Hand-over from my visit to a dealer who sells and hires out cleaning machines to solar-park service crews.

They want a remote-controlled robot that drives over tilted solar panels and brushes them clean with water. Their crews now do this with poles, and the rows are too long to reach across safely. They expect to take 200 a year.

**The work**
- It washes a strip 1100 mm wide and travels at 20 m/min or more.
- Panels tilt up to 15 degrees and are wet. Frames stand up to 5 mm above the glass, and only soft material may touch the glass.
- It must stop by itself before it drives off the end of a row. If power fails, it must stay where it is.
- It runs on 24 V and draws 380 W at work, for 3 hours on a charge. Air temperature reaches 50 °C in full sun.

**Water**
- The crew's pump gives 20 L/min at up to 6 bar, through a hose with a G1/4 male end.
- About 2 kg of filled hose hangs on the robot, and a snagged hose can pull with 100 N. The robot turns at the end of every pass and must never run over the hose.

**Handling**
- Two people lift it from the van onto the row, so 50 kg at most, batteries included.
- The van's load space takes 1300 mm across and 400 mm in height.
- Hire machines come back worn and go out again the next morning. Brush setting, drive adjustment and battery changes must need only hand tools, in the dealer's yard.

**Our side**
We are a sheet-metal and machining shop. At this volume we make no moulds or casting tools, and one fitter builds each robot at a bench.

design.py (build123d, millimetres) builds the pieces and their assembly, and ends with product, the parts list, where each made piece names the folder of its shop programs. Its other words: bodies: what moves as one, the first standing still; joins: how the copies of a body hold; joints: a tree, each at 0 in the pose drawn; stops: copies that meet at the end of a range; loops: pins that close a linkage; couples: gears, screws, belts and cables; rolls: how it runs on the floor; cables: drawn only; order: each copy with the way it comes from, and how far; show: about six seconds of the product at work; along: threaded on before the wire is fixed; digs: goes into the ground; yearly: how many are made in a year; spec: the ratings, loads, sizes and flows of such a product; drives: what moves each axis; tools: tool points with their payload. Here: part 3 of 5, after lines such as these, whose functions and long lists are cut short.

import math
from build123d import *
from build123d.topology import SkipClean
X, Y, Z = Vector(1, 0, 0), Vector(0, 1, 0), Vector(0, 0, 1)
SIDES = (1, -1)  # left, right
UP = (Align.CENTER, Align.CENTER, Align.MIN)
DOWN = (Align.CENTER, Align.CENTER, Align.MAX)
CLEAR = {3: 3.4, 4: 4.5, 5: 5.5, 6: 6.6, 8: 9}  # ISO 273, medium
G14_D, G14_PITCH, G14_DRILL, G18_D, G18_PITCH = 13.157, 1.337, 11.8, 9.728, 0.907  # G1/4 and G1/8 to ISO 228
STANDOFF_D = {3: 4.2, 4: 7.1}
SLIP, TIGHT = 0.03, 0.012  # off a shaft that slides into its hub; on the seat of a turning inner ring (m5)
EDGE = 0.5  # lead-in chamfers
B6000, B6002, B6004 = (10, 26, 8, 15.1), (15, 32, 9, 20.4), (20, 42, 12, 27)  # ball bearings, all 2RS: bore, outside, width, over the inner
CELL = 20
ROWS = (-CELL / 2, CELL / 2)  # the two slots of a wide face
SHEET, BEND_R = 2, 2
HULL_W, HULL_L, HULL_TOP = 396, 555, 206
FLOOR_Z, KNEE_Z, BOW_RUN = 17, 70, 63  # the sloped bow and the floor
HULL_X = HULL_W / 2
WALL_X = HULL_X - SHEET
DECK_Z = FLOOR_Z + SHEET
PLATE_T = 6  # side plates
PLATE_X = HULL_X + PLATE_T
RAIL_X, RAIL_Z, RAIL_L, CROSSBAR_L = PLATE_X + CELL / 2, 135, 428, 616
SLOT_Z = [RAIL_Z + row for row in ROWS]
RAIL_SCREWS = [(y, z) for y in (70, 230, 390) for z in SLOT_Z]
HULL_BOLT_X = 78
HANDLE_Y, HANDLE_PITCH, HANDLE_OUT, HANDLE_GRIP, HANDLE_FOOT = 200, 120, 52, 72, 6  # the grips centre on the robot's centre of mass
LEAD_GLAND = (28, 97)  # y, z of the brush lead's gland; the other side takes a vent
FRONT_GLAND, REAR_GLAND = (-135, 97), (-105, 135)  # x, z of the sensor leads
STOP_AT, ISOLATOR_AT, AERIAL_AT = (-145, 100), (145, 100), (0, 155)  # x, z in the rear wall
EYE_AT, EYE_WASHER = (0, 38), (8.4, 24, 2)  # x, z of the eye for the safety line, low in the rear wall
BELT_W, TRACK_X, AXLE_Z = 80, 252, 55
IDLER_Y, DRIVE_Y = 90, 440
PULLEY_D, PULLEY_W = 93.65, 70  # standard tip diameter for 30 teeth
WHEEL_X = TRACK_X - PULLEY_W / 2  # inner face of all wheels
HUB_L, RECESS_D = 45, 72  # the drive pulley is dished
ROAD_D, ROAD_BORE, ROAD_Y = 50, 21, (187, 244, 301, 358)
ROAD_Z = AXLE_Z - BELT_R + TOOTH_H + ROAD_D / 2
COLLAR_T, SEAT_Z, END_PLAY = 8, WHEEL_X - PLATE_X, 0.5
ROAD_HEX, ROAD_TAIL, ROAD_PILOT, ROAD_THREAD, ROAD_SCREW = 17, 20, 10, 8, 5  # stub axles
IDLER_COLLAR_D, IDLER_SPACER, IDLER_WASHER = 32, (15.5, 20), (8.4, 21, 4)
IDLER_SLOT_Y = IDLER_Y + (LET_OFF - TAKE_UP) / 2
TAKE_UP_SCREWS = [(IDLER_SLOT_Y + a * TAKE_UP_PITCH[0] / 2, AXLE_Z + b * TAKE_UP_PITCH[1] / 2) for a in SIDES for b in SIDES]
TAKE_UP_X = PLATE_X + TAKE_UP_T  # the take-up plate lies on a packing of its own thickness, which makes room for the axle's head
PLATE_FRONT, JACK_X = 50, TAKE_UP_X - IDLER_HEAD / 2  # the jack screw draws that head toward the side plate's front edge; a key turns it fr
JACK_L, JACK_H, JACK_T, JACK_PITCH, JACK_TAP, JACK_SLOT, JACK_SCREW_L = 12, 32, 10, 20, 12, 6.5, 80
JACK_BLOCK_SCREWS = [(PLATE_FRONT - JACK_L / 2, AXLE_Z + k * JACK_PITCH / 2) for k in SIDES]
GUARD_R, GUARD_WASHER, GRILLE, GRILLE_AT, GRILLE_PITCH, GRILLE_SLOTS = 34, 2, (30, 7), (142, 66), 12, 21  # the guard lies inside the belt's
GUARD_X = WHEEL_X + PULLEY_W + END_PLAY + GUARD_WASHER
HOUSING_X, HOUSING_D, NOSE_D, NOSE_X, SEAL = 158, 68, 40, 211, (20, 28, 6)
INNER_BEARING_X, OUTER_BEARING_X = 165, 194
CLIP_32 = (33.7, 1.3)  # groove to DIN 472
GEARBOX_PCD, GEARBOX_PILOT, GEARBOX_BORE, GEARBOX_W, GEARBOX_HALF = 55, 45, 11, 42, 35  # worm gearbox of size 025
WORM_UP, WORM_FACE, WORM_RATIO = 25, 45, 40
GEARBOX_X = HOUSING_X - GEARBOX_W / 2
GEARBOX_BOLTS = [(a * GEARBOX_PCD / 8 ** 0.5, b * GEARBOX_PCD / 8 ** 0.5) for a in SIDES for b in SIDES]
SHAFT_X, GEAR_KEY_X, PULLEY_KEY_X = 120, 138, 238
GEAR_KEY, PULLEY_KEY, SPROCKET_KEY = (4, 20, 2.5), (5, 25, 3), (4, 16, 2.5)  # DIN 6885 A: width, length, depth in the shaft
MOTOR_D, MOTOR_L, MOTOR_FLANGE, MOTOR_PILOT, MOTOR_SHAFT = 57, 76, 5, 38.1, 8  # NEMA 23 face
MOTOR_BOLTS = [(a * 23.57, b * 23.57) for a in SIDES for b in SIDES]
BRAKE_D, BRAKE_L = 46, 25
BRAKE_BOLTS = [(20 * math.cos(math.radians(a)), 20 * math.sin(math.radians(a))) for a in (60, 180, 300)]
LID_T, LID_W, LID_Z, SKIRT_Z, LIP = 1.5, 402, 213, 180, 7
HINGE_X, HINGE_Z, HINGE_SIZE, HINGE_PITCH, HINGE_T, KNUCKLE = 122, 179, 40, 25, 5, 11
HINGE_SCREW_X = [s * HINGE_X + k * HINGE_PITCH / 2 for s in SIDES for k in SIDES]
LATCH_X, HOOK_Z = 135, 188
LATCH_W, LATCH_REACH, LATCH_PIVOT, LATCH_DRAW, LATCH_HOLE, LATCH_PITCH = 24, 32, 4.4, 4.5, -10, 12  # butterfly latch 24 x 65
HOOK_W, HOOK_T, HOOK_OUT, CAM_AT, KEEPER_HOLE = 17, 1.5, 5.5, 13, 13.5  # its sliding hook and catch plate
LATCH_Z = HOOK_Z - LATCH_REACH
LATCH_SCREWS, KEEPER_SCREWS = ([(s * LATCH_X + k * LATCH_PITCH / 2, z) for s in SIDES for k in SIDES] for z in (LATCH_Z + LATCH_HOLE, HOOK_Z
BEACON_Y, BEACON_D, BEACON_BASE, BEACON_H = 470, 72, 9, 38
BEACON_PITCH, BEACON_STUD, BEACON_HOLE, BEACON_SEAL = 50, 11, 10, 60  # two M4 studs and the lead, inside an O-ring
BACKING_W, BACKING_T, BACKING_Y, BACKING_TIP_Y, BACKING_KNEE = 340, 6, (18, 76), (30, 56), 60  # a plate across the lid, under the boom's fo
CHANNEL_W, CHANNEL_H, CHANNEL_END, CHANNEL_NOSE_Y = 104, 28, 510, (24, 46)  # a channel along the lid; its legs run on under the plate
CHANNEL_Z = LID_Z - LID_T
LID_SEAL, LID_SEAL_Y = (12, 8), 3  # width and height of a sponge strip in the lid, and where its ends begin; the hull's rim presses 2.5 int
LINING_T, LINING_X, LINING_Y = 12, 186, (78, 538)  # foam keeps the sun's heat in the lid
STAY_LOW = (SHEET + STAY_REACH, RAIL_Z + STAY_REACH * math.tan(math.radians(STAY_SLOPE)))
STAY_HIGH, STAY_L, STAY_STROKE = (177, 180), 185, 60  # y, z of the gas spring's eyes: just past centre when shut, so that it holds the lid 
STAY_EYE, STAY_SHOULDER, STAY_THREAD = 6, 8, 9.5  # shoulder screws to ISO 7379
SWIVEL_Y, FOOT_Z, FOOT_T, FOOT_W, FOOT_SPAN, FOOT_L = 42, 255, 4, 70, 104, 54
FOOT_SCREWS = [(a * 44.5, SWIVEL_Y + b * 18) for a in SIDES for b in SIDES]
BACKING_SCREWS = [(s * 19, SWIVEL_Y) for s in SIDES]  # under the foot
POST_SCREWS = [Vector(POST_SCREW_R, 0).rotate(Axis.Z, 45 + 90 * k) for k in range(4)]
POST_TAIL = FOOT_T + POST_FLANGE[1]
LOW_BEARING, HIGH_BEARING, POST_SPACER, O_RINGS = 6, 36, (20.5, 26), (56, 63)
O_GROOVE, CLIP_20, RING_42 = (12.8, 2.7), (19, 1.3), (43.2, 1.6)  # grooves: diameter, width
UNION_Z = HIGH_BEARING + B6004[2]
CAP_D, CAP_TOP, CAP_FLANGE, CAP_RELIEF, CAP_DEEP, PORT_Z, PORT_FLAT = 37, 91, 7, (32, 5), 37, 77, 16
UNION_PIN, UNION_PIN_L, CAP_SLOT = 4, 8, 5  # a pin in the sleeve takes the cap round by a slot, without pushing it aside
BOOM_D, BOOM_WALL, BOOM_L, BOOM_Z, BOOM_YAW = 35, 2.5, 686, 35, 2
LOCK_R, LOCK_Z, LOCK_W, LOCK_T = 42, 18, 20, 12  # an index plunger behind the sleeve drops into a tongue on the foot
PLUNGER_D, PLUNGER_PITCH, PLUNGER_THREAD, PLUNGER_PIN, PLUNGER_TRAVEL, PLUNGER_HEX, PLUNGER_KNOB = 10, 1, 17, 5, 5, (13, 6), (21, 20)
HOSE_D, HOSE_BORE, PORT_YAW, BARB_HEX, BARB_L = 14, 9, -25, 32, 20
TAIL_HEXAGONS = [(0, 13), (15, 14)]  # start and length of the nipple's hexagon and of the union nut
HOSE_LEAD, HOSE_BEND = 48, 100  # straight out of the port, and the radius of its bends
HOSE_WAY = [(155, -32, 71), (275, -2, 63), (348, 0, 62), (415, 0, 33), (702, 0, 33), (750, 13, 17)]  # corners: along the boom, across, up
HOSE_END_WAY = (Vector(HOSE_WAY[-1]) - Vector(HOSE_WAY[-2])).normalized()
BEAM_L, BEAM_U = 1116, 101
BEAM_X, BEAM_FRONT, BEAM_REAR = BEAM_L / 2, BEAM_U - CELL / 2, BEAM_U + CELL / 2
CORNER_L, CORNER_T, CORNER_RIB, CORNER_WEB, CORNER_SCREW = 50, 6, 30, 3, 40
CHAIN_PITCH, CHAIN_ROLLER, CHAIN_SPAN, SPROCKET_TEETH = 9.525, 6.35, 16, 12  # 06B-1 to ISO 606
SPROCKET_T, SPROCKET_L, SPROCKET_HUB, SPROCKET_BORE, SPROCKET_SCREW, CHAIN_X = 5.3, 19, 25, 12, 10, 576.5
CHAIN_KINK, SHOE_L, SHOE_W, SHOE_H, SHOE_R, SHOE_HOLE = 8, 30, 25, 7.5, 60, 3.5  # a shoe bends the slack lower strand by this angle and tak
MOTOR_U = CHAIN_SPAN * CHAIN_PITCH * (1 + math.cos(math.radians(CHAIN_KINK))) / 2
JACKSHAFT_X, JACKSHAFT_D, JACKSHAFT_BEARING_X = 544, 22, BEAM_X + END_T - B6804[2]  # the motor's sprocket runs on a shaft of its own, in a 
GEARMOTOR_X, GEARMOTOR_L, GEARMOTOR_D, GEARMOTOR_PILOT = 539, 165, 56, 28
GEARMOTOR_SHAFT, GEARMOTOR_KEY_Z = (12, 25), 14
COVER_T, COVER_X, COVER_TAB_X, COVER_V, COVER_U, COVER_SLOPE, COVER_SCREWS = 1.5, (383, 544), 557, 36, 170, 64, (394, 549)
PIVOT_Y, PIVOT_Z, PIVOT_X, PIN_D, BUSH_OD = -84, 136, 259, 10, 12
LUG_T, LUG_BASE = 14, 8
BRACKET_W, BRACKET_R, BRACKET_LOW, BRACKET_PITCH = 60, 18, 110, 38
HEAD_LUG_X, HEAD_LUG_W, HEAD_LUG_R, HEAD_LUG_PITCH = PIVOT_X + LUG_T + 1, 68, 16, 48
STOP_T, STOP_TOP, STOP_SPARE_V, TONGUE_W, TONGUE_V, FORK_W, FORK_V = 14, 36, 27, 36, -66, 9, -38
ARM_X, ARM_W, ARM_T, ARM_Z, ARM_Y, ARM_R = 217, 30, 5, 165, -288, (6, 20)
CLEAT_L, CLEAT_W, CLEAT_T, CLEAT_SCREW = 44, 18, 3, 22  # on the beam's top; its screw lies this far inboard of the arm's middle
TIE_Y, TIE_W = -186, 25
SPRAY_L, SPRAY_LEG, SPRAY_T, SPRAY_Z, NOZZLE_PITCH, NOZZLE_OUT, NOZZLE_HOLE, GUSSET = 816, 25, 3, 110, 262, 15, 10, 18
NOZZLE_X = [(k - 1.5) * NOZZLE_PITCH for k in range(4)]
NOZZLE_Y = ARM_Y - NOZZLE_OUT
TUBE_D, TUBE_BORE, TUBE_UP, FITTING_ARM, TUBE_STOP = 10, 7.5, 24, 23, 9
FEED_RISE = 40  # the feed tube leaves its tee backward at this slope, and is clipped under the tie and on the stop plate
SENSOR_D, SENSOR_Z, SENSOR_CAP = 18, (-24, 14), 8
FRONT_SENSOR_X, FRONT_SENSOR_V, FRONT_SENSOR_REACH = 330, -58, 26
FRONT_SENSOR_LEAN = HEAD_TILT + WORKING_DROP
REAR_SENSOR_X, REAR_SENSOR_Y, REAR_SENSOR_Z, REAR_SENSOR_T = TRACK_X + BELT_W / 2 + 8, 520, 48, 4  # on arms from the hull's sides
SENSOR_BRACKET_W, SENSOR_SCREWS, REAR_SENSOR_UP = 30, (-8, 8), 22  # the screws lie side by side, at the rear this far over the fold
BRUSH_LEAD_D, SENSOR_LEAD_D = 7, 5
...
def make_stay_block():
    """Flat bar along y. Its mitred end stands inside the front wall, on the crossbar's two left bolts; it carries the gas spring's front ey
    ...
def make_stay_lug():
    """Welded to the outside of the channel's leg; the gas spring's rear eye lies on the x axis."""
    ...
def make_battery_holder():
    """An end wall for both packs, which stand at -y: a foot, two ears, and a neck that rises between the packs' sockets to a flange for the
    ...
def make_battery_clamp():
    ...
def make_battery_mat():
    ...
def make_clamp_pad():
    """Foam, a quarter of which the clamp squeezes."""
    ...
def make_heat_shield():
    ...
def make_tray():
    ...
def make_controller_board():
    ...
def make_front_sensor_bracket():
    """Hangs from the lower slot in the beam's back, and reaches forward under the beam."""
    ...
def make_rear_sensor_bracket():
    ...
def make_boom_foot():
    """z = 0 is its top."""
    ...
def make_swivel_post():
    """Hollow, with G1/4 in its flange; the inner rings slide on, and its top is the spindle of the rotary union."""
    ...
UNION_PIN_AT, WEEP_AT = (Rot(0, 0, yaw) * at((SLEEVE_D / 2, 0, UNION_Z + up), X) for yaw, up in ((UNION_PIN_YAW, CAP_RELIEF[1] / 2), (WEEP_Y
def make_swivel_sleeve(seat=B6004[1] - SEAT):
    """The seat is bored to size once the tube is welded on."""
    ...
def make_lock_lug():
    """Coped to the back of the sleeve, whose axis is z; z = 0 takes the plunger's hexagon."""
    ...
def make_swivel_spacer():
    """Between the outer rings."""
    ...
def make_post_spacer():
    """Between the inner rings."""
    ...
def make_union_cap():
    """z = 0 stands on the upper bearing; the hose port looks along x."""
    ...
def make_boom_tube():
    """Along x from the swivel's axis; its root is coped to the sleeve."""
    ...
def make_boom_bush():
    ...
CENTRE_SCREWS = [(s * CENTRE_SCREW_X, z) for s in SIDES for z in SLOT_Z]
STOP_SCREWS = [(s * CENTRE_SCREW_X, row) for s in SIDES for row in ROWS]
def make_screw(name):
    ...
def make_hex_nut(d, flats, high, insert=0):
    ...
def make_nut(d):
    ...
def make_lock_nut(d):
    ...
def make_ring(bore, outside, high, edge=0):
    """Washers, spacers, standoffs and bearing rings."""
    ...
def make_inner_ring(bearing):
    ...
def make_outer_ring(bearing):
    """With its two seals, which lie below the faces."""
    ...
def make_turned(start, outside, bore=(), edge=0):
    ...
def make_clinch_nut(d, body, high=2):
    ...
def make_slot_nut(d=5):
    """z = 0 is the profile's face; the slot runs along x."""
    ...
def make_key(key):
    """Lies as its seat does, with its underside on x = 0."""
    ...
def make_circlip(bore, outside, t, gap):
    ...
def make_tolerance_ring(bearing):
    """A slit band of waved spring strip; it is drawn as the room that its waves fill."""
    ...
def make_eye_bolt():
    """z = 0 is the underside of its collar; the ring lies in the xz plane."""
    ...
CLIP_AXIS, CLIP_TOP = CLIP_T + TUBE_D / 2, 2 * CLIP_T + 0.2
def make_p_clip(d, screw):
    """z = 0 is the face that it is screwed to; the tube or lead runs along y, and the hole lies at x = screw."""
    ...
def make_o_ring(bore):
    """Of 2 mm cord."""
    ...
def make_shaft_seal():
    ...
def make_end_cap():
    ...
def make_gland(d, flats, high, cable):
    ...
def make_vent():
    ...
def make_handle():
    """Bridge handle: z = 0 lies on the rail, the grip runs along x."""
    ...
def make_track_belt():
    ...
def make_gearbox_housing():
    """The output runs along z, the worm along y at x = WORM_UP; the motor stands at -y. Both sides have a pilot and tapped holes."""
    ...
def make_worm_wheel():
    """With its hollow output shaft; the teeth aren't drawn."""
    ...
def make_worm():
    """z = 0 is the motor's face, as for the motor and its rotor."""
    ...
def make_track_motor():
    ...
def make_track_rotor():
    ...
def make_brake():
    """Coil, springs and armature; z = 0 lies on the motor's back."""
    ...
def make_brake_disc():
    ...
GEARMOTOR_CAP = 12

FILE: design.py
def make_gearmotor_cap():
    with BuildPart() as cap:
        revolve(turned(-GEARMOTOR_L, [(26, 3 - GEARMOTOR_L), (GEARMOTOR_D + 1, GEARMOTOR_CAP - GEARMOTOR_L)], edge=1.2), axis=Axis.Z)
        with Locations((0, 0, 3 - GEARMOTOR_L)):
            with PolarLocations(22, 4, start_angle=45):  # heads of its tie bolts
                Cylinder(3, 2.5, align=DOWN)
    return cap.part


def make_gearmotor_shaft():
    d, length = GEARMOTOR_SHAFT
    with BuildPart() as shaft:
        revolve(turned(-20, [(24, -10), (d - SLIP, length)]), axis=Axis.Z)
        extrude(keyway(SPROCKET_KEY, d, GEARMOTOR_KEY_Z), amount=d, dir=X, mode=Mode.SUBTRACT)
    return shaft.part


SPROCKET_R, CHAIN_PLATE = CHAIN_PITCH / 2 / math.sin(math.pi / SPROCKET_TEETH), 8.26
MOTOR_TURN = -math.degrees(math.asin((CHAIN_SPAN * CHAIN_PITCH - MOTOR_U) / SPROCKET_R))  # the motor's sprocket stands turned so far, with the upper strand taut
CHAIN_APEX = Vector(MOTOR_U / 2, CHAIN_SPAN / 2 * CHAIN_PITCH * math.sin(math.radians(CHAIN_KINK)) - SPROCKET_R)
SHOE_V = CHAIN_APEX.Y - (CHAIN_PLATE / 2 + SHOE_R) / math.cos(math.radians(CHAIN_KINK)) + SHOE_R - SHOE_H  # of its underside, with the crown on the chain


def make_sprocket():
    """The teeth are centred on z = 0; a gap, the keyway and the set screw point along x."""
    seat = 0.505 * CHAIN_ROLLER
    with BuildPart() as sprocket:
        with BuildSketch():
            Circle(SPROCKET_R + 2)
            with PolarLocations(SPROCKET_R, SPROCKET_TEETH):
                Circle(seat, mode=Mode.SUBTRACT)
                Polygon((-seat / 2, -0.866 * seat), (3, -0.866 * seat - 2.66), (3, 0.866 * seat + 2.66), (-seat / 2, 0.866 * seat), align=None, mode=Mode.SUBTRACT)
        extrude(amount=SPROCKET_T / 2, both=True)
        Cylinder(SPROCKET_HUB / 2, SPROCKET_L - SPROCKET_T / 2, align=UP)
        Hole(SPROCKET_BORE / 2)
        Box(SPROCKET_BORE / 2 + 1.8, SPROCKET_KEY[0], 2 * SPROCKET_L, align=(Align.MIN, Align.CENTER, Align.CENTER), mode=Mode.SUBTRACT)
        with Locations(at((SPROCKET_HUB / 2, 0, SPROCKET_SCREW), X)):
            Hole(5 / 2, 7)
    return sprocket.part


def make_chain():
    """Round the brush's sprocket at the origin and the motor's along x; the lower strand rides over the shoe."""
    wrap = lambda centre, turn: [centre + Vector(0, SPROCKET_R).rotate(Axis.Z, turn - k * 360 / SPROCKET_TEETH) for k in range(SPROCKET_TEETH // 2 + 1)]
    strand = lambda a, b, count: [a + (b - a) * (k / count) for k in range(1, count)]
    motor, brush = wrap(Vector(MOTOR_U, 0), MOTOR_TURN), wrap(Vector(), 180)
    pins = [*strand(brush[-1], motor[0], CHAIN_SPAN), *motor, *strand(motor[-1], CHAIN_APEX, CHAIN_SPAN // 2), CHAIN_APEX, *strand(CHAIN_APEX, brush[0], CHAIN_SPAN // 2), *brush]
    links = [Location((p + q) / 2, (0, 0, math.degrees(math.atan2(q.Y - p.Y, q.X - p.X)))) for p, q in zip(pins, pins[1:] + pins[:1])]
    with BuildPart() as chain:
        for places, z, t in ((links[::2], 2.86, 1.4), (links[1::2], 4.32, 1.05)):  # inner and outer plates
            with BuildSketch(Plane.XY.offset(z), Plane.XY.offset(-z - t)):
                with Locations(*places):
                    SlotCenterToCenter(CHAIN_PITCH, CHAIN_PLATE)
            extrude(amount=t)
        with Locations(*pins):
            Cylinder(CHAIN_ROLLER / 2, 2 * 2.86)
            Cylinder(3.28 / 2, 13.5)
    return chain.part


PIN_L, PIN_HOLE_Z, PIN_WASHER = 40, -35.5, (10.5, 25, 4)  # ISO 2341 B


def make_clevis_pin():
    """z = 0 is the underside of its head."""
    with BuildPart() as pin:
        revolve(turned(-PIN_L, [(PIN_D - SLIP, 0), (18, 4)], edge=1), axis=Axis.Z)
        with Locations(at((0, 0, PIN_HOLE_Z), X)):
            Hole(3.2 / 2)
    return pin.part


def make_ring_cotter():
    """A split ring, wound through the clevis pin's hole; it hangs along y."""
    with BuildPart() as ring:
        with Locations((0, 11.2, 0)):
            Torus(11.8, 0.8)
    return ring.part


STUD_H, STUD_SPIGOT, OUTLET_DROP = 8, 9, 18


def make_fitting_stud(thread):
    """The threaded foot of a push-in fitting; z = 0 is the underside of its hexagon."""
    with BuildPart() as stud:
        revolve(turned(-8, [(thread, 0), (14, STUD_H), (STUD_SPIGOT, STUD_H + 3)], edge=0), axis=Axis.Z)
        extrude(hexagon(17), amount=STUD_H - 1, dir=Z)
        Hole(6 / 2)
    return stud.part


def push_in(ways, stem=0, web=0):
    """Push-in fitting with its sockets along ways; a stem sets it on its stud, and a moulded web braces a tee's arms."""
    with BuildPart() as fitting:
        with Locations((0, 0, stem)):
            Sphere(6.8)
        if stem:
            revolve(turned(STUD_H, [(13, stem)], [(STUD_SPIGOT, STUD_H + 3), (6, stem)], 0), axis=Axis.Z)
        if web:
            with BuildSketch(Plane.XZ.offset(-1)):
                Polygon((-5, STUD_H + 4), (5, STUD_H + 4), (5 + web, stem), (-5 - web, stem), align=None)
            extrude(amount=2)
        with Locations(*[at((0, 0, stem), way) for way in ways]):
            add(make_turned(0, [(12.6, 8.5), (16, FITTING_ARM - 3.5), (12, FITTING_ARM - 2), (16, FITTING_ARM)]))
        with Locations(*[at((0, 0, stem), way) for way in ways]):
            add(make_turned(-3, [(TUBE_BORE - 0.5, TUBE_STOP), (TUBE_D, FITTING_ARM)]), mode=Mode.SUBTRACT)
        if stem:
            Hole(6 / 2, stem)
    return fitting.part


def make_nozzle_elbow():
    return push_in([X], TUBE_UP)


def make_nozzle_tee():
    return push_in([X, -X], TUBE_UP, 14)


def make_feed_tee():
    return push_in([X, -X, Z])


def make_outlet_elbow():
    return push_in([X], OUTLET_DROP)


def make_nozzle():
    """Flat fan nozzle, G1/8 inside; z = 0 lies under the rail and z points down."""
    with BuildPart() as nozzle:
        extrude(hexagon(13), amount=9, dir=Z)
        Cylinder(5, 15, align=UP)
        revolve(turned(0, [(G18_D, 7), (5, 12), (2.5, 15)], edge=0), axis=Axis.Z, mode=Mode.SUBTRACT)
        with Locations((0, 0, 15)):
            Box(12, 1.5, 4, mode=Mode.SUBTRACT)
    return nozzle.part


def make_water_tube(span):
    """Between two fittings that stand span apart."""
    return make_turned(TUBE_STOP, [(TUBE_D, span - TUBE_STOP)], [(TUBE_BORE, span - TUBE_STOP)])


def make_edge_sensor():
    """M18 barrel, whose leads plug into the side of its cap; z = 0 is the underside of its bracket."""
    return make_turned(SENSOR_Z[0], [(SENSOR_D - 2, SENSOR_Z[0] + 3), (SENSOR_D, SENSOR_Z[1]), (SENSOR_D - 2, SENSOR_Z[1] + SENSOR_CAP)], edge=EDGE)


PLUG_D, PLUG_HALF = 20, 31


def make_lead_plug():
    """Waterproof in-line plug and socket with ribbed bend reliefs, screwed together by a fluted nut."""
    ribs = [(10.5 - k % 2, 2 * k + 2 - PLUG_HALF) for k in range(4)]
    with BuildPart() as plug:
        revolve(turned(-PLUG_HALF, [*ribs, (12.5, -16), (15, -8), (PLUG_D, -5), (PLUG_D - 1, -4), (PLUG_D, 8), (14, 12), (12.5, 14), (14, PLUG_HALF - 8), *[(d, -z + 2) for d, z in ribs[::-1]]]), axis=Axis.Z)
        with Locations((0, 0, -4)):
            with PolarLocations(PLUG_D / 2 + 0.4, 16, start_angle=11.25):
                Cylinder(1.1, 12, align=UP, mode=Mode.SUBTRACT)
    return plug.part


# ================================================================ bought units: lid and boom
def hinge_leaf(side, knuckles):
    """z = 0 is its back, the pin runs along x; the leaf lies toward side."""
    with BuildPart() as leaf:
        with BuildSketch():
            with Locations((0, side * (HINGE_SIZE + KNUCKLE + 0.6) / 4)):
                RectangleRounded(HINGE_SIZE, (HINGE_SIZE - KNUCKLE - 0.6) / 2, 2)
            for middle, length in knuckles:
                with Locations((middle, side * KNUCKLE / 2)):
                    Rectangle(length, KNUCKLE)
        extrude(amount=HINGE_T)
        for middle, length in knuckles:
            with Locations(at((middle, 0, KNUCKLE / 2), X)):
                Cylinder(KNUCKLE / 2, length)
        with Locations(at((0, 0, KNUCKLE / 2), X)):
            Cylinder(2.5 if side < 0 else 2.53, HINGE_SIZE, mode=Mode.ADD if side < 0 else Mode.SUBTRACT)
        with Locations(*[(k * HINGE_PITCH / 2, side * HINGE_PITCH / 2, HINGE_T) for k in SIDES]):
            CounterSinkHole(4.3 / 2, 8.96 / 2, counter_sink_angle=90)
    return leaf.part


def make_hinge_fixed_leaf():
    return hinge_leaf(-1, [(-15, 10), (15, 10)])


def make_hinge_moving_leaf():
    return hinge_leaf(1, [(0, 19.8)])


def latch_plate(start, length, hole):
    """For all parts of the latch, x points up from its hinge and z off the wall."""
    with BuildSketch() as plate:
        with Locations((start, 0)):
            RectangleRounded(length, LATCH_W, 1.5, align=(Align.MIN, Align.CENTER))
        with Locations(*[(hole, k * LATCH_PITCH / 2) for k in SIDES]):
            Circle(CLEAR[3] / 2, mode=Mode.SUBTRACT)
    return plate.sketch


def make_latch_base():
    with BuildPart() as base:
        extrude(latch_plate(-15, 18, LATCH_HOLE), amount=1)
        with Locations(*[at((0, k * (LATCH_W - 5) / 2, LATCH_PIVOT), Y) for k in SIDES]):  # two knuckles carry the pin
            Cylinder(LATCH_PIVOT - 0.6, 5)
        with Locations(at((0, 0, LATCH_PIVOT), Y)):
            Cylinder(3 / 2, LATCH_W)
    return base.part


def make_latch_body():
    """Guides the hook. Half a turn of its wing draws the hook down by a cam; the wing is drawn fast and folded flat."""
    low, top = HOOK_OUT - 1.1, HOOK_OUT + HOOK_T + 1.1
    with BuildPart() as body:
        with Locations(at((0, 0, LATCH_PIVOT), Y)):
            Cylinder(3.2, LATCH_W - 10.2)
        with Locations((0, 0, low)):
            Box(5, LATCH_W - 10.2, 3.2, align=(Align.MIN, Align.CENTER, Align.MIN))
        with Locations((4.5, 0, low)):
            Box(LATCH_REACH - 9, HOOK_W + 3, top - low, align=(Align.MIN, Align.CENTER, Align.MIN))
        with Locations((5.5, 0, HOOK_OUT - 0.05)):
            Box(LATCH_REACH, HOOK_W + 0.1, HOOK_T + 0.1, align=(Align.MIN, Align.CENTER, Align.MIN), mode=Mode.SUBTRACT)
        with Locations(at((0, 0, LATCH_PIVOT), Y)):
            Hole(3.1 / 2)
        with Locations((CAM_AT, 0, low)):
            add(make_turned(0, [(4, top - low), (10, top - low + 2.5)]))
        with BuildSketch(Plane.XY.offset(top + 2.5)):
            with Locations((CAM_AT + 5, 0)):
                RectangleRounded(20, LATCH_W + 2, 6)
        extrude(amount=1.2)
    return body.part


def make_latch_hook():
    tip = LATCH_REACH + 0.02
    with BuildPart() as hook:
        extrude(Plane.XZ * folded([(5.55, HOOK_OUT), (tip + 3, HOOK_OUT), (tip + 3, 3.4), (tip, 3.4)], HOOK_T, 0.8), amount=HOOK_W / 2, both=True)
        with BuildSketch():
            with Locations((CAM_AT - LATCH_DRAW / 2, 0)):
                SlotCenterToCenter(LATCH_DRAW, 4.05)
        extrude(amount=2 * HOOK_OUT, mode=Mode.SUBTRACT)
    return hook.part


def make_latch_keeper():
    """x = 0 is the floor of the trough in which the hook bears."""
    with BuildPart() as keeper:
        extrude(Plane.XZ * folded([(9, 1), (0, 1), (0, 4.2), (2.5, 4.2)], 1, 0.6), amount=HOOK_W / 2 + 1, both=True)
        extrude(latch_plate(KEEPER_HOLE - 5, 10, KEEPER_HOLE), amount=1)
    return keeper.part

def make_lid_seal():
    """A strip stuck all round in the lid, along the sides against its skirts, with butted corners. It is drawn free; z = 0 is its adhesive face."""
    width, high = LID_SEAL
    outside = (LID_W - 2 * LID_T, HULL_L - 2 * LID_SEAL_Y)
    with BuildPart() as seal:
        Box(*outside, high, align=DOWN)
        fillet(seal.faces().sort_by(Axis.Z)[-1].edges().filter_by(Axis.Y), LID_T)
        Box(*(size - 2 * width for size in outside), high, align=DOWN, mode=Mode.SUBTRACT)
    return seal.part


def stay_end(rows, bore=()):
    """One half of the gas spring along z, with an eye at the origin whose pin runs along x."""
    with BuildPart() as end:
        revolve(turned(4.5, rows, bore, 0), axis=Axis.Z)
        with Locations(at((0, 0, 0), X)):
            Cylinder(6, STAY_EYE)
            Hole(6.1 / 2, STAY_EYE)
    return end.part


STAY_GUIDE = STAY_L - STAY_STROKE - 25  # from the tube's eye to the rod's guide


def make_stay_tube():
    """The piston meets its guide when the spring is STAY_L long."""
    return stay_end([(5.5, 16), (15, STAY_GUIDE + 6)], [(0, 20), (12.1, STAY_GUIDE), (6.06, STAY_GUIDE + 6)])


def make_stay_rod():
    return stay_end([(5.5, 16), (6, STAY_L - STAY_GUIDE), (12, STAY_L - STAY_GUIDE + 6)])


def make_stay_screw():
    """Shoulder screw; z = 0 is the end of its shoulder."""
    with BuildPart() as screw:
        revolve(turned(-STAY_THREAD, [(5, 0), (6, STAY_SHOULDER), (10, STAY_SHOULDER + 4.5)], edge=0.1), axis=Axis.Z)
        extrude(hexagon(3, STAY_SHOULDER + 4.5), amount=2.5, dir=-Z, mode=Mode.SUBTRACT)
    return screw.part


def make_beacon_base():
    with BuildPart() as base:
        Cylinder(BEACON_D / 2, BEACON_BASE, align=UP)
        add(make_ring(BEACON_SEAL - 0.7, BEACON_SEAL + 4.7, 1.5), mode=Mode.SUBTRACT)
        with Locations(*[(s * BEACON_PITCH / 2, 0, 0) for s in SIDES]):
            Cylinder(4 / 2, BEACON_STUD, align=DOWN)
    return base.part


def make_beacon_lens():
    r = BEACON_D / 2
    ribs = [(r - 1.2 - 0.2 * k - 0.7 * (k % 2), BEACON_BASE + 10 + 2 * k) for k in range(8)]
    with BuildPart() as lens:
        with BuildSketch(Plane.XZ):
            with BuildLine():
                Polyline((0, BEACON_H), (0, BEACON_BASE), (r, BEACON_BASE), (r, BEACON_BASE + 9), *ribs, (r - 4.5, BEACON_H - 3))
                TangentArc((0, BEACON_H), (r - 4.5, BEACON_H - 3), tangent=X)
            make_face()
        revolve(axis=Axis.Z)
    return lens.part


def make_lock_body():
    """Of the index plunger; z = 0 is the underside of its hexagon."""
    with BuildPart() as body:
        revolve(turned(-PLUNGER_THREAD, [(PLUNGER_D, 0)]), axis=Axis.Z)
        extrude(hexagon(PLUNGER_HEX[0]), amount=PLUNGER_HEX[1], dir=Z)
        Hole(PLUNGER_PIN / 2 + 0.03)
    return body.part


def make_lock_pin():
    """With its knob, as it lies when the pin is out."""
    low, (d, high) = PLUNGER_HEX[1] + 0.3, PLUNGER_KNOB
    with BuildPart() as pin:
        revolve(turned(-PLUNGER_THREAD - PLUNGER_TRAVEL, [(PLUNGER_PIN, low), (0.6 * d, low + high / 2), (d, low + high)], edge=0.4), axis=Axis.Z)
        with Locations((0, 0, low + high / 2)):
            Cone(d / 2 - 0.4, 0.3 * d, high / 4, rotation=(180, 0, 0), align=UP)
    return pin.part


def make_hose_tail():
    """G1/4 nipple and hose tail with its union nut, drawn as one; z = 0 is the underside of the nipple's hexagon."""
    with BuildPart() as tail:
        revolve(turned(-7, [(G14_D, 0), (15, BARB_HEX), (HOSE_BORE, BARB_HEX + BARB_L)]), axis=Axis.Z)
        for start, length in TAIL_HEXAGONS:
            extrude(hexagon(17, start), amount=length, dir=Z)
        Hole(7 / 2)
    return tail.part


def make_hose():
    """In the boom's frame."""
    out = X.rotate(Axis.Z, PORT_YAW)
    start = out * (PORT_FLAT + BARB_HEX) + Z * PORT_Z
    with BuildPart() as hose:
        with BuildLine() as path:
            FilletPolyline(start, start + out * HOSE_LEAD, *HOSE_WAY, radius=HOSE_BEND)
        with BuildSketch(Plane(start, z_dir=out)):
            Circle(HOSE_D / 2)
            Circle(HOSE_BORE / 2, mode=Mode.SUBTRACT)
        sweep(path=path.wire())
    return hose.part


def make_hose_coupling():
    """Takes the supply hose; z = 0 is the end of the boom's hose."""
    with BuildPart() as coupling:
        revolve(turned(-BARB_L, [(HOSE_BORE, 0), (14, 12)]), axis=Axis.Z)
        extrude(hexagon(16, 1), amount=11, dir=Z)
        with Locations((0, 0, 12)):
            CounterBoreHole(7 / 2, G14_D / 2, 8)
    return coupling.part


def make_hose_clip():
    with BuildPart() as clip:
        add(make_ring(HOSE_D - 0.4, HOSE_D + 1.4, 8))
        with Locations(at((HOSE_D / 2 + 3, 0, 4), Y)):
            Cylinder(3.2, 15)
    return clip.part


# ================================================================ bought units: electrics
def make_pack():
    """7S10P in a sealed case, with its sockets at the front and a carrying strap on top."""
    width, length, high = PACK_STRAP
    half = [(length / 2, PACK_H - 2), (length / 2 - 20, PACK_H + high)]
    with BuildPart() as pack:
        Box(PACK_W, PACK_L, PACK_H, align=UP)
        fillet(pack.edges().filter_by(Axis.Z), 5)
        with Locations(*[(0, -PACK_L / 2, z) for z in PACK_SOCKETS.values()]):
            Box(16, 14, 9, mode=Mode.SUBTRACT)
        extrude(Plane.YZ * folded(half + [(-a, b) for a, b in half[::-1]], 2, 10), amount=width / 2, both=True)
    return pack.part


def make_unit(size, terminals=(), fins=0, ear=UNIT_EAR):
    """A housing on two feet, with screw terminals on top."""
    length, width, height = size
    with BuildPart() as unit:
        with BuildSketch():
            RectangleRounded(length, width, 3)
            with Locations(*[(s * (length - ear) / 2, 0) for s in SIDES]):
                Circle(CLEAR[4] / 2, mode=Mode.SUBTRACT)
        extrude(amount=UNIT_FOOT)
        Box(length - 2 * ear, width, height - 5, align=UP)
        with Locations(*[(x, y, height) for x, y in terminals]):
            Box(9, 9, 5, align=DOWN)
        if fins:
            with Locations((0, 0, height - 5)):
                with GridLocations(6, 1, fins, 1):
                    Box(2, width - 30, 5, align=UP)
    return unit.part


DRIVER_PORTS = {"supply": (0, -22), "signal": (-24, -22), "motor": (24, 22)}
DIODE_PORTS = {"left pack": (20, 9), "right pack": (-20, 9), "plus": (20, -9), "minus": (-20, -9)}
FUSE_PORTS = {"in": (-20, 0), "out": (20, 0)}
CONTACTOR_PORTS = {"in": (20, 10), "out": (-20, 10), "coil": (0, -10)}
BUS_PORTS = {name: ((k - 2.5) * 13, 0) for k, name in enumerate(("plus", "minus", "right", "chopper", "left", "brush"))}
CHOPPER_PORTS = {"rail": (20, -9)}


def make_receiver():
    with BuildPart() as receiver:
        Box(*RECEIVER, align=UP)
        chamfer(receiver.faces().sort_by(Axis.Z)[-1].edges(), 1.5)
    return receiver.part


SWITCH_DEEP = 40


def make_stop_body():
    """z = 0 is the wall's outer face, as for the isolator."""
    return make_turned(-SWITCH_DEEP, [(20, -13), (22, 0), (30, 11)], [(0, -12), (12.1, -2), (10.06, 11)])


def make_stop_head():
    with BuildPart() as head:
        revolve(turned(-7, [(12, -2), (10, 17), (40, 30)], edge=0), axis=Axis.Z)
        fillet(head.edges().sort_by(Axis.Z)[-1], 7)
    return head.part


def make_isolator_body():
    return make_turned(-SWITCH_DEEP, [(20, -13), (22, 0), (44, 6)], [(0, -7.05), (12.1, -1.95), (10.06, 6)])


def make_isolator_knob():
    with BuildPart() as knob:
        revolve(turned(-7, [(12, -2), (10, 6.1), (36, 11)], edge=0), axis=Axis.Z)
        with BuildSketch(Plane.XY.offset(11)):
            SlotOverall(42, 10)
        extrude(amount=14)
    return knob.part


def make_aerial():
    return make_turned(-9, [(6.35, 0), (11, 12), (8, 50)], edge=EDGE)


# ================================================================ where the copies stand
def placed(piece, places):
    return [place * piece for place in places]


def both(x, y, z):
    """A place on the left side and its twin on the right, z outward."""
    return [outward(s, x, y, z) for s in SIDES]


def raised(places, z):
    return [place * Pos(0, 0, z) for place in places]


def behind(places, z):
    """The places turned over, z behind them: for a nut on the far side."""
    return [place * at((0, 0, -z), -Z) for place in places]


def on_wall(places, y, way):
    return [at((x, y, z), way) for x, z in places]


def on_beam(places, u, way):
    return [HEAD * at((x, u, v), way) for x, v in places]


# screw places lie on a profile's face, or on the near side of a sheet, with the nut behind it
RAIL_NUTS = [at((s * PLATE_X, y, z), -s * X, Y) for s in SIDES for y, z in RAIL_SCREWS]
HANDLES = [at((s * (RAIL_X + CELL / 2), HANDLE_Y, SLOT_Z[1]), s * X, Y) for s in SIDES]
HANDLE_NUTS = [place * Pos(k * HANDLE_PITCH / 2, 0, 0) for place in HANDLES for k in SIDES]
BRACKET_NUTS = on_wall([(s * PIVOT_X + k * BRACKET_PITCH / 2, z) for s in SIDES for k in SIDES for z in SLOT_Z], -CELL, -Y)
CENTRE_NUTS = on_wall(CENTRE_SCREWS, -CELL, -Y)
HULL_BOLTS = on_wall([(s * HULL_BOLT_X, z) for s in SIDES for z in SLOT_Z], -CELL, -Y)
ROAD_WHEELS = [outward(s, WHEEL_X, y, ROAD_Z) for s in SIDES for y in ROAD_Y]
ROAD_BEARINGS = [place * Pos(0, 0, z) for place in ROAD_WHEELS for z in (0, PULLEY_W - B6000[2])]
IDLERS, PULLEYS = both(WHEEL_X, IDLER_Y, AXLE_Z), both(WHEEL_X, DRIVE_Y, AXLE_Z)
IDLER_BEARINGS = [place * Pos(0, 0, z) for place in IDLERS for z in (0, IDLER_SPAN - B6002[2])]
HUB_BEARINGS = [outward(s, x, DRIVE_Y, AXLE_Z) for s in SIDES for x in (INNER_BEARING_X, OUTER_BEARING_X)]
PULLEY_WASHERS, IDLER_WASHERS = raised(PULLEYS, HUB_L), raised(IDLERS, IDLER_SPAN)
TAKE_UP_BOLTS = [outward(s, COLLAR_X, y, z) for s in SIDES for y, z in TAKE_UP_SCREWS]
MOTORS = [at((s * GEARBOX_X, DRIVE_Y - WORM_FACE, AXLE_Z + WORM_UP), Y, Z) for s in SIDES]
BRAKES = behind(MOTORS, MOTOR_L)
HINGES = [at((s * HINGE_X, 0, HINGE_Z), -Y) for s in SIDES]
HINGE_HOLES = on_wall([(x, HINGE_Z + k * HINGE_PITCH / 2) for k in (-1, 1) for x in HINGE_SCREW_X], 0, -Y)  # four in the hull, four in the lid
LATCHES = [at((s * LATCH_X, HULL_L, LATCH_Z), Y, Z) for s in SIDES]
LATCH_BOLTS = on_wall(LATCH_SCREWS + KEEPER_SCREWS, HULL_L, Y)  # four in the hull, four in the lid
STAY_PINS = [at((STAY_BLOCK_X, *STAY_LOW), -X), at((STAY_LUG_X, *STAY_HIGH), X)]
CROSSBAR_SCREWS = on_wall([(s * RAIL_X, z) for s in SIDES for z in SLOT_Z], -CELL, -Y)
SENSOR_GLANDS = on_wall([FRONT_GLAND], 0, -Y) + on_wall([REAR_GLAND], HULL_L, Y)
SIDE_GLANDS = both(HULL_X, *LEAD_GLAND)
STOP, ISOLATOR, AERIAL = on_wall([STOP_AT, ISOLATOR_AT, AERIAL_AT], HULL_L, Y)
EYE, = on_wall([EYE_AT], HULL_L, Y)
DRIVERS = [at((s * WALL_X, *TRACK_DRIVER_AT), -s * X, s * Y) for s in SIDES] + on_wall([BRUSH_DRIVER_AT], SHEET, Y)  # left track, right track, brush
DRIVER_BOLTS = [place * Pos(x, 0, 0) for place in DRIVERS for x in DRIVER_STUDS]
FRONT_SENSORS = [HEAD * Pos(s * FRONT_SENSOR_X, BEAM_REAR + SHEET, FRONT_SENSOR_V) * Rot(-FRONT_SENSOR_LEAN, 0, 0) * Rot(0, 0, 180) for s in SIDES]
REAR_SENSORS = [Pos(s * HULL_X, REAR_SENSOR_Y, REAR_SENSOR_Z) * Rot(0, 0, -90 * s) for s in SIDES]
SENSORS = [place * Pos(0, FRONT_SENSOR_REACH, 0) * Rot(0, 0, 180) for place in FRONT_SENSORS] + [Pos(s * REAR_SENSOR_X, REAR_SENSOR_Y, REAR_SENSOR_Z) for s in SIDES]
FRONT_SENSOR_NUTS = on_beam([(s * FRONT_SENSOR_X + x, ROWS[0]) for s in SIDES for x in SENSOR_SCREWS], BEAM_REAR, Y)
REAR_SENSOR_BOLTS = [place * at((x, 0, REAR_SENSOR_UP), Y) for place in REAR_SENSORS for x in SENSOR_SCREWS]
HOLDERS = [Pos(0, PACK_Y, DECK_Z) * Rot(0, 0, turn) * Pos(0, HOLDER_Y, 0) for turn in (0, 180)]
CLAMP_STUDS = [place * Pos(0, HOLDER_HOLE_Y, HOLDER_H - SHEET) for place in HOLDERS]
PACK_X = PACK_W / 2
FOOT_HOLES, BACKING_HOLES = ([Pos(x, y, LID_Z) for x, y in screws] for screws in (FOOT_SCREWS, BACKING_SCREWS))
SWIVEL_BEARINGS = [SWIVEL * Pos(0, 0, z) for z in (LOW_BEARING, HIGH_BEARING)]
LOCK = BOOM * Pos(-LOCK_R, 0, LOCK_Z)
OUTLET = SWIVEL * at((0, 0, -POST_TAIL), -Z, -Y)
HOSE_PORT, HOSE_TIP = PORT * at((PORT_FLAT, 0, PORT_Z), X), BOOM * at(HOSE_WAY[-1], HOSE_END_WAY, Z.cross(HOSE_END_WAY))
PINS = [at((s * (HEAD_LUG_X + LUG_T / 2), PIVOT_Y, PIVOT_Z), s * X, -s * Y) for s in SIDES]
STOP_NUTS = on_beam(STOP_SCREWS, BEAM_REAR, Y)
LUG_NUTS = on_beam([(s * HEAD_LUG_X + k * HEAD_LUG_PITCH / 2, row) for s in SIDES for k in SIDES for row in ROWS], BEAM_REAR, Y)
ARM_NUTS = on_beam([(s * ARM_X, row) for s in SIDES for row in ROWS], BEAM_REAR, Y)
CORNER_NUTS = on_beam([(s * (BEAM_X - CORNER_SCREW), row) for s in SIDES for row in ROWS], BEAM_FRONT, -Y)
CLEAT_NUTS = on_beam([(s * (ARM_X - CLEAT_SCREW), CELL) for s in SIDES], BEAM_U, Z)
COVER_NUTS = on_beam([(x, CELL) for x in COVER_SCREWS], BEAM_U, Z)
BRUSH_ENDS = [HEAD * place for place in both(BEAM_X, 0, 0)]
GEARMOTOR = HEAD * at((GEARMOTOR_X, MOTOR_U, 0), X, Y)
MOTOR_SHAFTS = [HEAD * outward(1, x, MOTOR_U, 0) * Rot(0, 0, 180 + MOTOR_TURN) for x in (GEARMOTOR_X, JACKSHAFT_X, CHAIN_X)]  # at the gearbox, the jackshaft and the sprocket
SPROCKETS = [HEAD * outward(1, CHAIN_X, 0, 0), MOTOR_SHAFTS[2]]
CHAIN_JACK = HEAD * at((CHAIN_X, MOTOR_U / 2, 0), -Z)
FITTING_Z = SPRAY_Z + SPRAY_T
FITTINGS, TUBE_Z = [Pos(x, NOZZLE_Y, FITTING_Z) for x in NOZZLE_X], FITTING_Z + TUBE_UP
FEED = Pos(0, NOZZLE_Y, TUBE_Z) * Rot(FEED_RISE - 90, 0, 0)
TUBE_CLIPS = [at((0, TIE_Y, ARM_Z - ARM_T), -Z), HEAD * Pos(0, BEAM_REAR + STOP_T / 2, STOP_TOP)]
BEAM_CLIP = HEAD * at((BEAM_CLIP_X, BEAM_REAR, ROWS[0] - BEAM_CLIP_SCREW), Y, Z)
BEAM_CLIP_NUT, = on_beam([(BEAM_CLIP_X, ROWS[0])], BEAM_REAR, Y)
REAR_CLIP_BOLTS = [at((x, HULL_L, z), Y, Z if z > REAR_LEAD_Z else -Z) for x, z in CLIP_STUDS]
PLUG = at((200, -16, RAIL_Z + CELL + PLUG_D / 2), X.rotate(Axis.Z, 35), Z)  # lies on the crossbar

if __name__ == "__main__":
    slot_nut, washer_5, lock_nut_5, clinch_4 = make_slot_nut(), make_ring(5.3, 10, 1), make_lock_nut(5), make_clinch_nut(4, 7.9)
    assembly = Compound(children=[
        # hull and frame
        Pos(0, 0, 0) * make_hull(),  # Hull-1
        *placed(make_hull_side(), [Plane.YZ.offset(x).location for x in (WALL_X, -HULL_X)]),  # Hull side
        *placed(make_side_plate(), [Plane.YZ.offset(x).location for x in (HULL_X, -PLATE_X)]),  # Side plate
        *placed(make_rail(), [Pos(s * RAIL_X, RAIL_L / 2, RAIL_Z) * Rot(0, 0, 90) for s in SIDES]),  # Rail
        Pos(0, -CELL / 2, RAIL_Z) * make_crossbar(),  # Crossbar-1
        *placed(make_end_cap(), [at((s * RAIL_X, RAIL_L, RAIL_Z), Y, Z) for s in SIDES] + both(CROSSBAR_L / 2, -CELL / 2, RAIL_Z)),  # End cap
        *placed(slot_nut, RAIL_NUTS),  # Rail nut
        *placed(make_screw("Rail screw"), raised(RAIL_NUTS, PLATE_T + SHEET)),  # Rail screw
        *placed(washer_5, CROSSBAR_SCREWS),  # Crossbar washer
        *placed(make_screw("Crossbar screw"), raised(CROSSBAR_SCREWS, 1)),  # Crossbar screw
        *placed(washer_5, HULL_BOLTS),  # Hull washer
        *placed(make_screw("Hull bolt"), raised(HULL_BOLTS, 1)),  # Hull bolt
        *placed(lock_nut_5, behind(HULL_BOLTS[2:], CELL + SHEET)),  # Hull nut
        *placed(make_handle(), HANDLES),  # Handle
        *placed(slot_nut, HANDLE_NUTS),  # Handle nut
        *placed(make_screw("Handle screw"), raised(HANDLE_NUTS, HANDLE_FOOT)),  # Handle screw
        EYE * make_eye_bolt(),  # Tether eye-1
        *placed(make_ring(*EYE_WASHER), behind([EYE], SHEET)),  # Tether washer
        *placed(make_nut(8), behind([EYE], SHEET + EYE_WASHER[2])),  # Tether nut
        # running gear
        *placed(make_track_belt(), [Pos(s * TRACK_X, IDLER_Y, AXLE_Z) * Rot(0, 0, 90) for s in SIDES]),  # Track belt
        *placed(make_road_axle(), raised(ROAD_WHEELS, -SEAT_Z)),  # Road axle
        *placed(make_lock_nut(ROAD_THREAD), behind(ROAD_WHEELS, WHEEL_X - WALL_X)),  # Road axle nut
        *placed(make_road_wheel(), ROAD_WHEELS),  # Road wheel
        *placed(make_inner_ring(B6000), ROAD_BEARINGS),  # Road bearing inner
        *placed(make_outer_ring(B6000), ROAD_BEARINGS),  # Road bearing outer
        *placed(make_tolerance_ring(B6000), ROAD_BEARINGS),  # Road tolerance ring
        *placed(make_ring(5.3, 15, GUARD_WASHER), raised(ROAD_WHEELS, PULLEY_W + END_PLAY)),  # Road wheel washer
        *placed(make_track_guard(), [Plane.YZ.offset(x).location for x in (GUARD_X, -GUARD_X - SHEET)]),  # Track guard
        *placed(make_screw("Road wheel screw"), raised(ROAD_WHEELS, GUARD_X + SHEET - WHEEL_X)),  # Road wheel screw
        *placed(make_idler_axle(), [at((s * TAKE_UP_X, IDLER_Y, AXLE_Z), s * X, -Y) for s in SIDES]),  # Idler axle
        *placed(make_take_up_packing(), [Plane.YZ.offset(x).location for x in (PLATE_X, -TAKE_UP_X)]),  # Take-up packing
        *placed(make_take_up_plate(), [at((s * TAKE_UP_X, IDLER_SLOT_Y, AXLE_Z), s * X, Y) for s in SIDES]),  # Take-up plate
        *placed(make_screw("Take-up screw"), TAKE_UP_BOLTS),  # Take-up screw
        *placed(lock_nut_5, behind(TAKE_UP_BOLTS, COLLAR_X - WALL_X)),  # Take-up nut
        *placed(make_idler_collar(), both(COLLAR_X, IDLER_Y, AXLE_Z)),  # Idler collar
        *placed(make_idler_spacer(), raised(IDLERS, B6002[2])),  # Idler spacer
        *placed(make_ring(*IDLER_WASHER), IDLER_WASHERS),  # Idler washer
        *placed(make_screw("Idler screw"), raised(IDLER_WASHERS, IDLER_WASHER[2])),  # Idler screw
        *placed(make_idler(), IDLERS),  # Idler
        *placed(make_inner_ring(B6002), IDLER_BEARINGS),  # Idler bearing inner
        *placed(make_outer_ring(B6002), IDLER_BEARINGS),  # Idler bearing outer
        *placed(make_tolerance_ring(B6002), IDLER_BEARINGS),  # Idler tolerance ring
        *placed(make_jack_block(), both(HULL_X, PLATE_FRONT - JACK_L / 2, AXLE_Z)),  # Jack block
        *placed(make_screw("Jack block screw"), [at((s * WALL_X, y, z), -s * X) for s in SIDES for y, z in JACK_BLOCK_SCREWS]),  # Jack block screw
        *placed(make_screw("Jack screw"), on_wall([(s * JACK_X, AXLE_Z) for s in SIDES], PLATE_FRONT - JACK_L, -Y)),  # Jack screw
        *placed(make_bearing_housing(), both(HOUSING_X, DRIVE_Y, AXLE_Z)),  # Bearing housing
        *placed(make_screw("Housing screw"), [outward(s, PLATE_X, DRIVE_Y + a, AXLE_Z + b) for s in SIDES for a, b in GEARBOX_BOLTS]),  # Housing screw
        *placed(make_drive_shaft(), both(SHAFT_X, DRIVE_Y, AXLE_Z)),  # Drive shaft
        *placed(make_inner_ring(B6002), HUB_BEARINGS),  # Hub bearing inner
        *placed(make_outer_ring(B6002), HUB_BEARINGS),  # Hub bearing outer
        *placed(make_circlip(27.5, CLIP_32[0], 1.2, 6), both(INNER_BEARING_X - 1.2, DRIVE_Y, AXLE_Z)),  # Hub circlip
        *placed(make_shaft_seal(), both(NOSE_X - SEAL[2] - EDGE, DRIVE_Y, AXLE_Z)),  # Shaft seal
        *placed(make_seal_sleeve(), both(OUTER_BEARING_X + B6002[2], DRIVE_Y, AXLE_Z)),  # Seal sleeve
        *placed(make_key(GEAR_KEY), both(GEAR_KEY_X, DRIVE_Y, AXLE_Z + GEARBOX_BORE / 2 - GEAR_KEY[2])),  # Gearbox key
        *placed(make_key(PULLEY_KEY), both(PULLEY_KEY_X, DRIVE_Y, AXLE_Z + B6002[0] / 2 - PULLEY_KEY[2])),  # Pulley key
        *placed(make_drive_pulley(), PULLEYS),  # Drive pulley
        *placed(make_ring(6.4, 18, 1.6), PULLEY_WASHERS),  # Pulley washer
        *placed(make_screw("Pulley screw"), raised(PULLEY_WASHERS, 1.6)),  # Pulley screw
        *placed(make_gearbox_housing(), [at((s * GEARBOX_X, DRIVE_Y, AXLE_Z), -X) for s in SIDES]),  # Gearbox housing
        *placed(make_worm_wheel(), both(GEARBOX_X, DRIVE_Y, AXLE_Z)),  # Worm wheel
        *placed(make_worm(), MOTORS),  # Worm
        *placed(make_track_motor(), MOTORS),  # Track motor
        *placed(make_track_rotor(), MOTORS),  # Track rotor
        *placed(make_screw("Track motor screw"), behind([place * Pos(a, b, 0) for place in MOTORS for a, b in MOTOR_BOLTS], MOTOR_FLANGE)),  # Track motor screw
        *placed(make_brake(), BRAKES),  # Brake
        *placed(make_brake_disc(), BRAKES),  # Brake disc
        *placed(make_screw("Brake screw"), [place * Pos(a, b, BRAKE_L) for place in BRAKES for a, b in BRAKE_BOLTS]),  # Brake screw
        # batteries and electrics
        *placed(make_turned(0, [(5, 12)]), [Pos(x, y, FLOOR_Z) for x, y in HOLDER_STUDS]),  # Holder stud
        *placed(make_battery_holder(), HOLDERS),  # Battery holder
        *placed(lock_nut_5, [Pos(x, y, DECK_Z + SHEET) for x, y in HOLDER_STUDS]),  # Holder nut
        Pos(0, PACK_Y, DECK_Z) * make_battery_mat(),  # Battery mat-1
        *placed(make_heat_shield(), both(HOLDER_X + SHEET, PACK_Y, DECK_Z + SHIELD_H / 2)),  # Heat shield
        *placed(make_pack(), [Pos(s * PACK_X, PACK_Y, DECK_Z + MAT_T) for s in SIDES]),  # Battery pack
        *placed(make_turned(0, [(5, 20)]), CLAMP_STUDS),  # Clamp stud
        Pos(0, PACK_Y, PACK_TOP - 1) * make_clamp_pad(),  # Clamp pad-1
        Pos(0, PACK_Y, DECK_Z + HOLDER_H) * make_battery_clamp(),  # Battery clamp-1
        *placed(make_turned(0, [(10, 6.5), (20, 11.5)], [(5, 11.5)], EDGE), raised(CLAMP_STUDS, SHEET + CLAMP_T)),  # Clamp nut
        *placed(make_turned(0, [(STANDOFF_D[4], TRAY_POST)], [(0, 5), (4, TRAY_POST)]), [Pos(x, y, FLOOR_Z) for x, y in TRAY_SCREWS]),  # Tray standoff
        Pos(0, 0, 0) * make_tray(),  # Tray-1
        *placed(make_screw("Tray screw"), [Pos(x, y, TRAY_Z) for x, y in TRAY_SCREWS]),  # Tray screw
        *placed(clinch_4, behind([Pos(x, y, TRAY_Z) for x, y in UNIT_SCREWS], SHEET)),  # Tray nut
        *placed(make_turned(0, [(4, 12)]), raised(DRIVER_BOLTS, -SHEET)),  # Driver stud
        *placed(make_unit(DRIVER, DRIVER_PORTS.values(), 11, DRIVER_EAR), DRIVERS),  # Motor driver
        *placed(make_lock_nut(4), raised(DRIVER_BOLTS, UNIT_FOOT)),  # Driver nut
        Pos(*DIODE_AT, TRAY_Z) * make_unit(DIODE, DIODE_PORTS.values()),  # Pack combiner-1

        Pos(*FUSE_AT, TRAY_Z) * make_unit(FUSE, FUSE_PORTS.values()),  # Fuse holder-1
        Pos(*CONTROL_FUSE_AT, TRAY_Z) * make_unit(FUSE, FUSE_PORTS.values()),  # Control fuse holder-1
        Pos(*CONTACTOR_AT, TRAY_Z) * make_unit(CONTACTOR, CONTACTOR_PORTS.values()),  # Contactor-1
        Pos(*BUS_AT, TRAY_Z) * make_unit(BUS, BUS_PORTS.values()),  # Distribution block-1
        Pos(*CHOPPER_AT, TRAY_Z) * make_unit(CHOPPER, CHOPPER_PORTS.values()),  # Brake chopper-1
        *placed(make_screw("Unit screw"), [Pos(x, y, TRAY_Z + UNIT_FOOT) for x, y in UNIT_SCREWS]),  # Unit screw
        Pos(*RECEIVER_AT, TRAY_Z) * make_receiver(),  # Radio receiver-1
        *placed(make_ring(3, STANDOFF_D[3], BOARD_POST), [Pos(x, y, TRAY_Z - SHEET) for x, y in BOARD_SCREWS]),  # Board standoff
        Pos(*BOARD_AT, BOARD_Z) * make_controller_board(),  # Controller board-1
        *placed(make_screw("Board screw"), [Pos(x, y, BOARD_Z + BOARD_T) for x, y in BOARD_SCREWS]),  # Board screw
        STOP * make_stop_body(),  # Stop button body-1
        STOP * make_stop_head(),  # Stop button head-1
        ISOLATOR * make_isolator_body(),  # Isolator body-1
        ISOLATOR * make_isolator_knob(),  # Isolator knob-1
        *placed(make_hex_nut(22, 27, 5), behind([STOP, ISOLATOR], SHEET)),  # Switch nut
        AERIAL * make_aerial(),  # Aerial-1
        *placed(make_hex_nut(6.35, 8, 2), behind([AERIAL], SHEET)),  # Aerial nut
        SIDE_GLANDS[0] * make_gland(16, 19, 25, 7),  # Lead gland-1
        SIDE_GLANDS[1] * make_vent(),  # Vent-1
        *placed(make_hex_nut(16, 20, 5), behind(SIDE_GLANDS, SHEET)),  # Side gland nut
        *placed(make_gland(12, 15, 22, 5), SENSOR_GLANDS),  # Sensor gland
        *placed(make_hex_nut(12, 17, 5), behind(SENSOR_GLANDS, SHEET)),  # Sensor gland nut
        PLUG * make_lead_plug(),  # Lead plug-1
        *placed(make_front_sensor_bracket(), FRONT_SENSORS),  # Front sensor bracket
        *placed(make_rear_sensor_bracket(), REAR_SENSORS),  # Rear sensor bracket
        *placed(make_edge_sensor(), SENSORS),  # Edge sensor
        *placed(make_hex_nut(SENSOR_D, 24, 4), raised(SENSORS[:2], SHEET) + raised(SENSORS[2:], REAR_SENSOR_T)),  # Upper sensor nut
        *placed(make_hex_nut(SENSOR_D, 24, 4), behind(SENSORS, 0)),  # Lower sensor nut
        *placed(slot_nut, FRONT_SENSOR_NUTS),  # Front sensor nut
        *placed(make_screw("Front sensor screw"), raised(FRONT_SENSOR_NUTS, SHEET)),  # Front sensor screw
        *placed(make_screw("Rear sensor screw"), raised(REAR_SENSOR_BOLTS, REAR_SENSOR_T)),  # Rear sensor screw
        *placed(lock_nut_5, behind(REAR_SENSOR_BOLTS, SHEET)),  # Rear sensor nut
        *placed(make_turned(0, [(4, 12)]), raised(REAR_CLIP_BOLTS, -SHEET)),  # Clip stud
        *placed(make_p_clip(SENSOR_LEAD_D, REAR_CLIP_SCREW), [place * Pos(-REAR_CLIP_SCREW, 0, 0) for place in REAR_CLIP_BOLTS]),  # Rear wall clip
        *placed(make_lock_nut(4), raised(REAR_CLIP_BOLTS, CLIP_TOP)),  # Clip nut
        # lid
        Pos(0, 0, 0) * make_lid(),  # Lid-1
        Pos(0, 0, 0) * make_lid_channel(),  # Lid channel-1
        Pos(0, 0, CHANNEL_Z - BACKING_T) * make_backing_plate(),  # Backing plate-1
        *placed(washer_5, BACKING_HOLES),  # Backing washer
        *placed(make_screw("Backing screw"), raised(BACKING_HOLES, 1)),  # Backing screw
        Pos(0, HULL_L / 2, CHANNEL_Z) * make_lid_seal(),  # Lid seal-1
        *placed(make_lid_lining(), [Pos(CHANNEL_W / 2, 0, CHANNEL_Z - LINING_T), at((-CHANNEL_W / 2, 0, CHANNEL_Z), -Z, -X)]),  # Lid lining
        Pos(0, 0, CHANNEL_Z - SHEET - LINING_T) * make_channel_lining(),  # Channel lining-1
        *placed(make_hinge_fixed_leaf(), HINGES),  # Hinge fixed leaf
        *placed(make_hinge_moving_leaf(), HINGES),  # Hinge moving leaf
        *placed(make_screw("Hinge screw"), raised(HINGE_HOLES, HINGE_T)),  # Hinge screw
        *placed(clinch_4, behind(HINGE_HOLES[:4], SHEET) + behind(HINGE_HOLES[4:], LID_T)),  # Hinge nut
        *placed(make_latch_base(), LATCHES),  # Latch base
        *placed(make_latch_body(), LATCHES),  # Latch body
        *placed(make_latch_hook(), LATCHES),  # Latch hook
        *placed(make_latch_keeper(), [place * Pos(LATCH_REACH, 0, 0) for place in LATCHES]),  # Latch keeper
        *placed(make_screw("Latch screw"), raised(LATCH_BOLTS, 1)),  # Latch screw
        *placed(make_clinch_nut(3, 6.3, 1.5), behind(LATCH_BOLTS[:4], SHEET) + behind(LATCH_BOLTS[4:], LID_T)),  # Latch nut
        STAY_BLOCK * make_stay_block(),  # Stay block-1
        Pos(STAY_LUG_X, *STAY_HIGH) * make_stay_lug(),  # Stay lug-1
        at(STAY_B, -STAY_WAY) * make_stay_tube(),  # Gas spring tube-1
        at(STAY_A, STAY_WAY) * make_stay_rod(),  # Gas spring rod-1
        *placed(make_stay_screw(), STAY_PINS),  # Stay screw
        Pos(0, BEACON_Y, LID_Z + 0.75) * make_o_ring(BEACON_SEAL),  # Beacon seal-1
        Pos(0, BEACON_Y, LID_Z) * make_beacon_base(),  # Beacon base-1
        Pos(0, BEACON_Y, LID_Z) * make_beacon_lens(),  # Beacon lens-1
        *placed(make_lock_nut(4), behind([Pos(s * BEACON_PITCH / 2, BEACON_Y, CHANNEL_Z) for s in SIDES], SHEET)),  # Beacon nut
        # boom
        SWIVEL * make_boom_foot(),  # Boom foot-1
        *placed(washer_5, raised(FOOT_HOLES, FOOT_T)),  # Foot washer
        *placed(make_screw("Foot screw"), raised(FOOT_HOLES, FOOT_T + 1)),  # Foot screw
        SWIVEL * make_swivel_post(),  # Swivel post-1
        *placed(make_screw("Post screw"), behind([SWIVEL * Pos(place) for place in POST_SCREWS], POST_TAIL)),  # Post screw
        OUTLET * make_fitting_stud(G14_D),  # Outlet stud-1
        OUTLET * make_outlet_elbow(),  # Outlet elbow-1
        *placed(make_inner_ring(B6004), SWIVEL_BEARINGS),  # Swivel bearing inner
        *placed(make_outer_ring(B6004), SWIVEL_BEARINGS),  # Swivel bearing outer
        SWIVEL * Pos(0, 0, LOW_BEARING + B6004[2]) * make_swivel_spacer(),  # Swivel spacer-1
        SWIVEL * Pos(0, 0, LOW_BEARING + B6004[2]) * make_post_spacer(),  # Post spacer-1
        SWIVEL * Pos(0, 0, UNION_Z) * make_circlip(CLIP_20[0], 24.2, 1.2, 4),  # Post circlip-1
        *placed(make_o_ring(12), [SWIVEL * Pos(0, 0, z) for z in O_RINGS]),  # O-ring
        BOOM * make_swivel_sleeve(),  # Swivel sleeve-1
        BOOM * Pos(0, 0, LOCK_Z) * make_lock_lug(),  # Lock lug-1
        LOCK * make_lock_body(),  # Boom lock body-1
        LOCK * Pos(0, 0, PLUNGER_TRAVEL) * make_lock_pin(),  # Boom lock pin-1
        PORT * Pos(0, 0, UNION_Z) * make_union_cap(),  # Union cap-1
        BOOM * Pos(0, 0, UNION_Z + CAP_FLANGE) * make_circlip(38.6, RING_42[0], 1.5, 5),  # Cap ring-1
        BOOM * UNION_PIN_AT * Pos(0, 0, -UNION_PIN_L) * make_circlip(2.4, UNION_PIN, UNION_PIN_L, 0.5),  # Union pin-1
        BOOM * Pos(0, 0, BOOM_Z) * make_boom_tube(),  # Boom tube-1
        BOOM * at((BOOM_L, 0, BOOM_Z), X) * make_boom_bush(),  # Boom bush-1
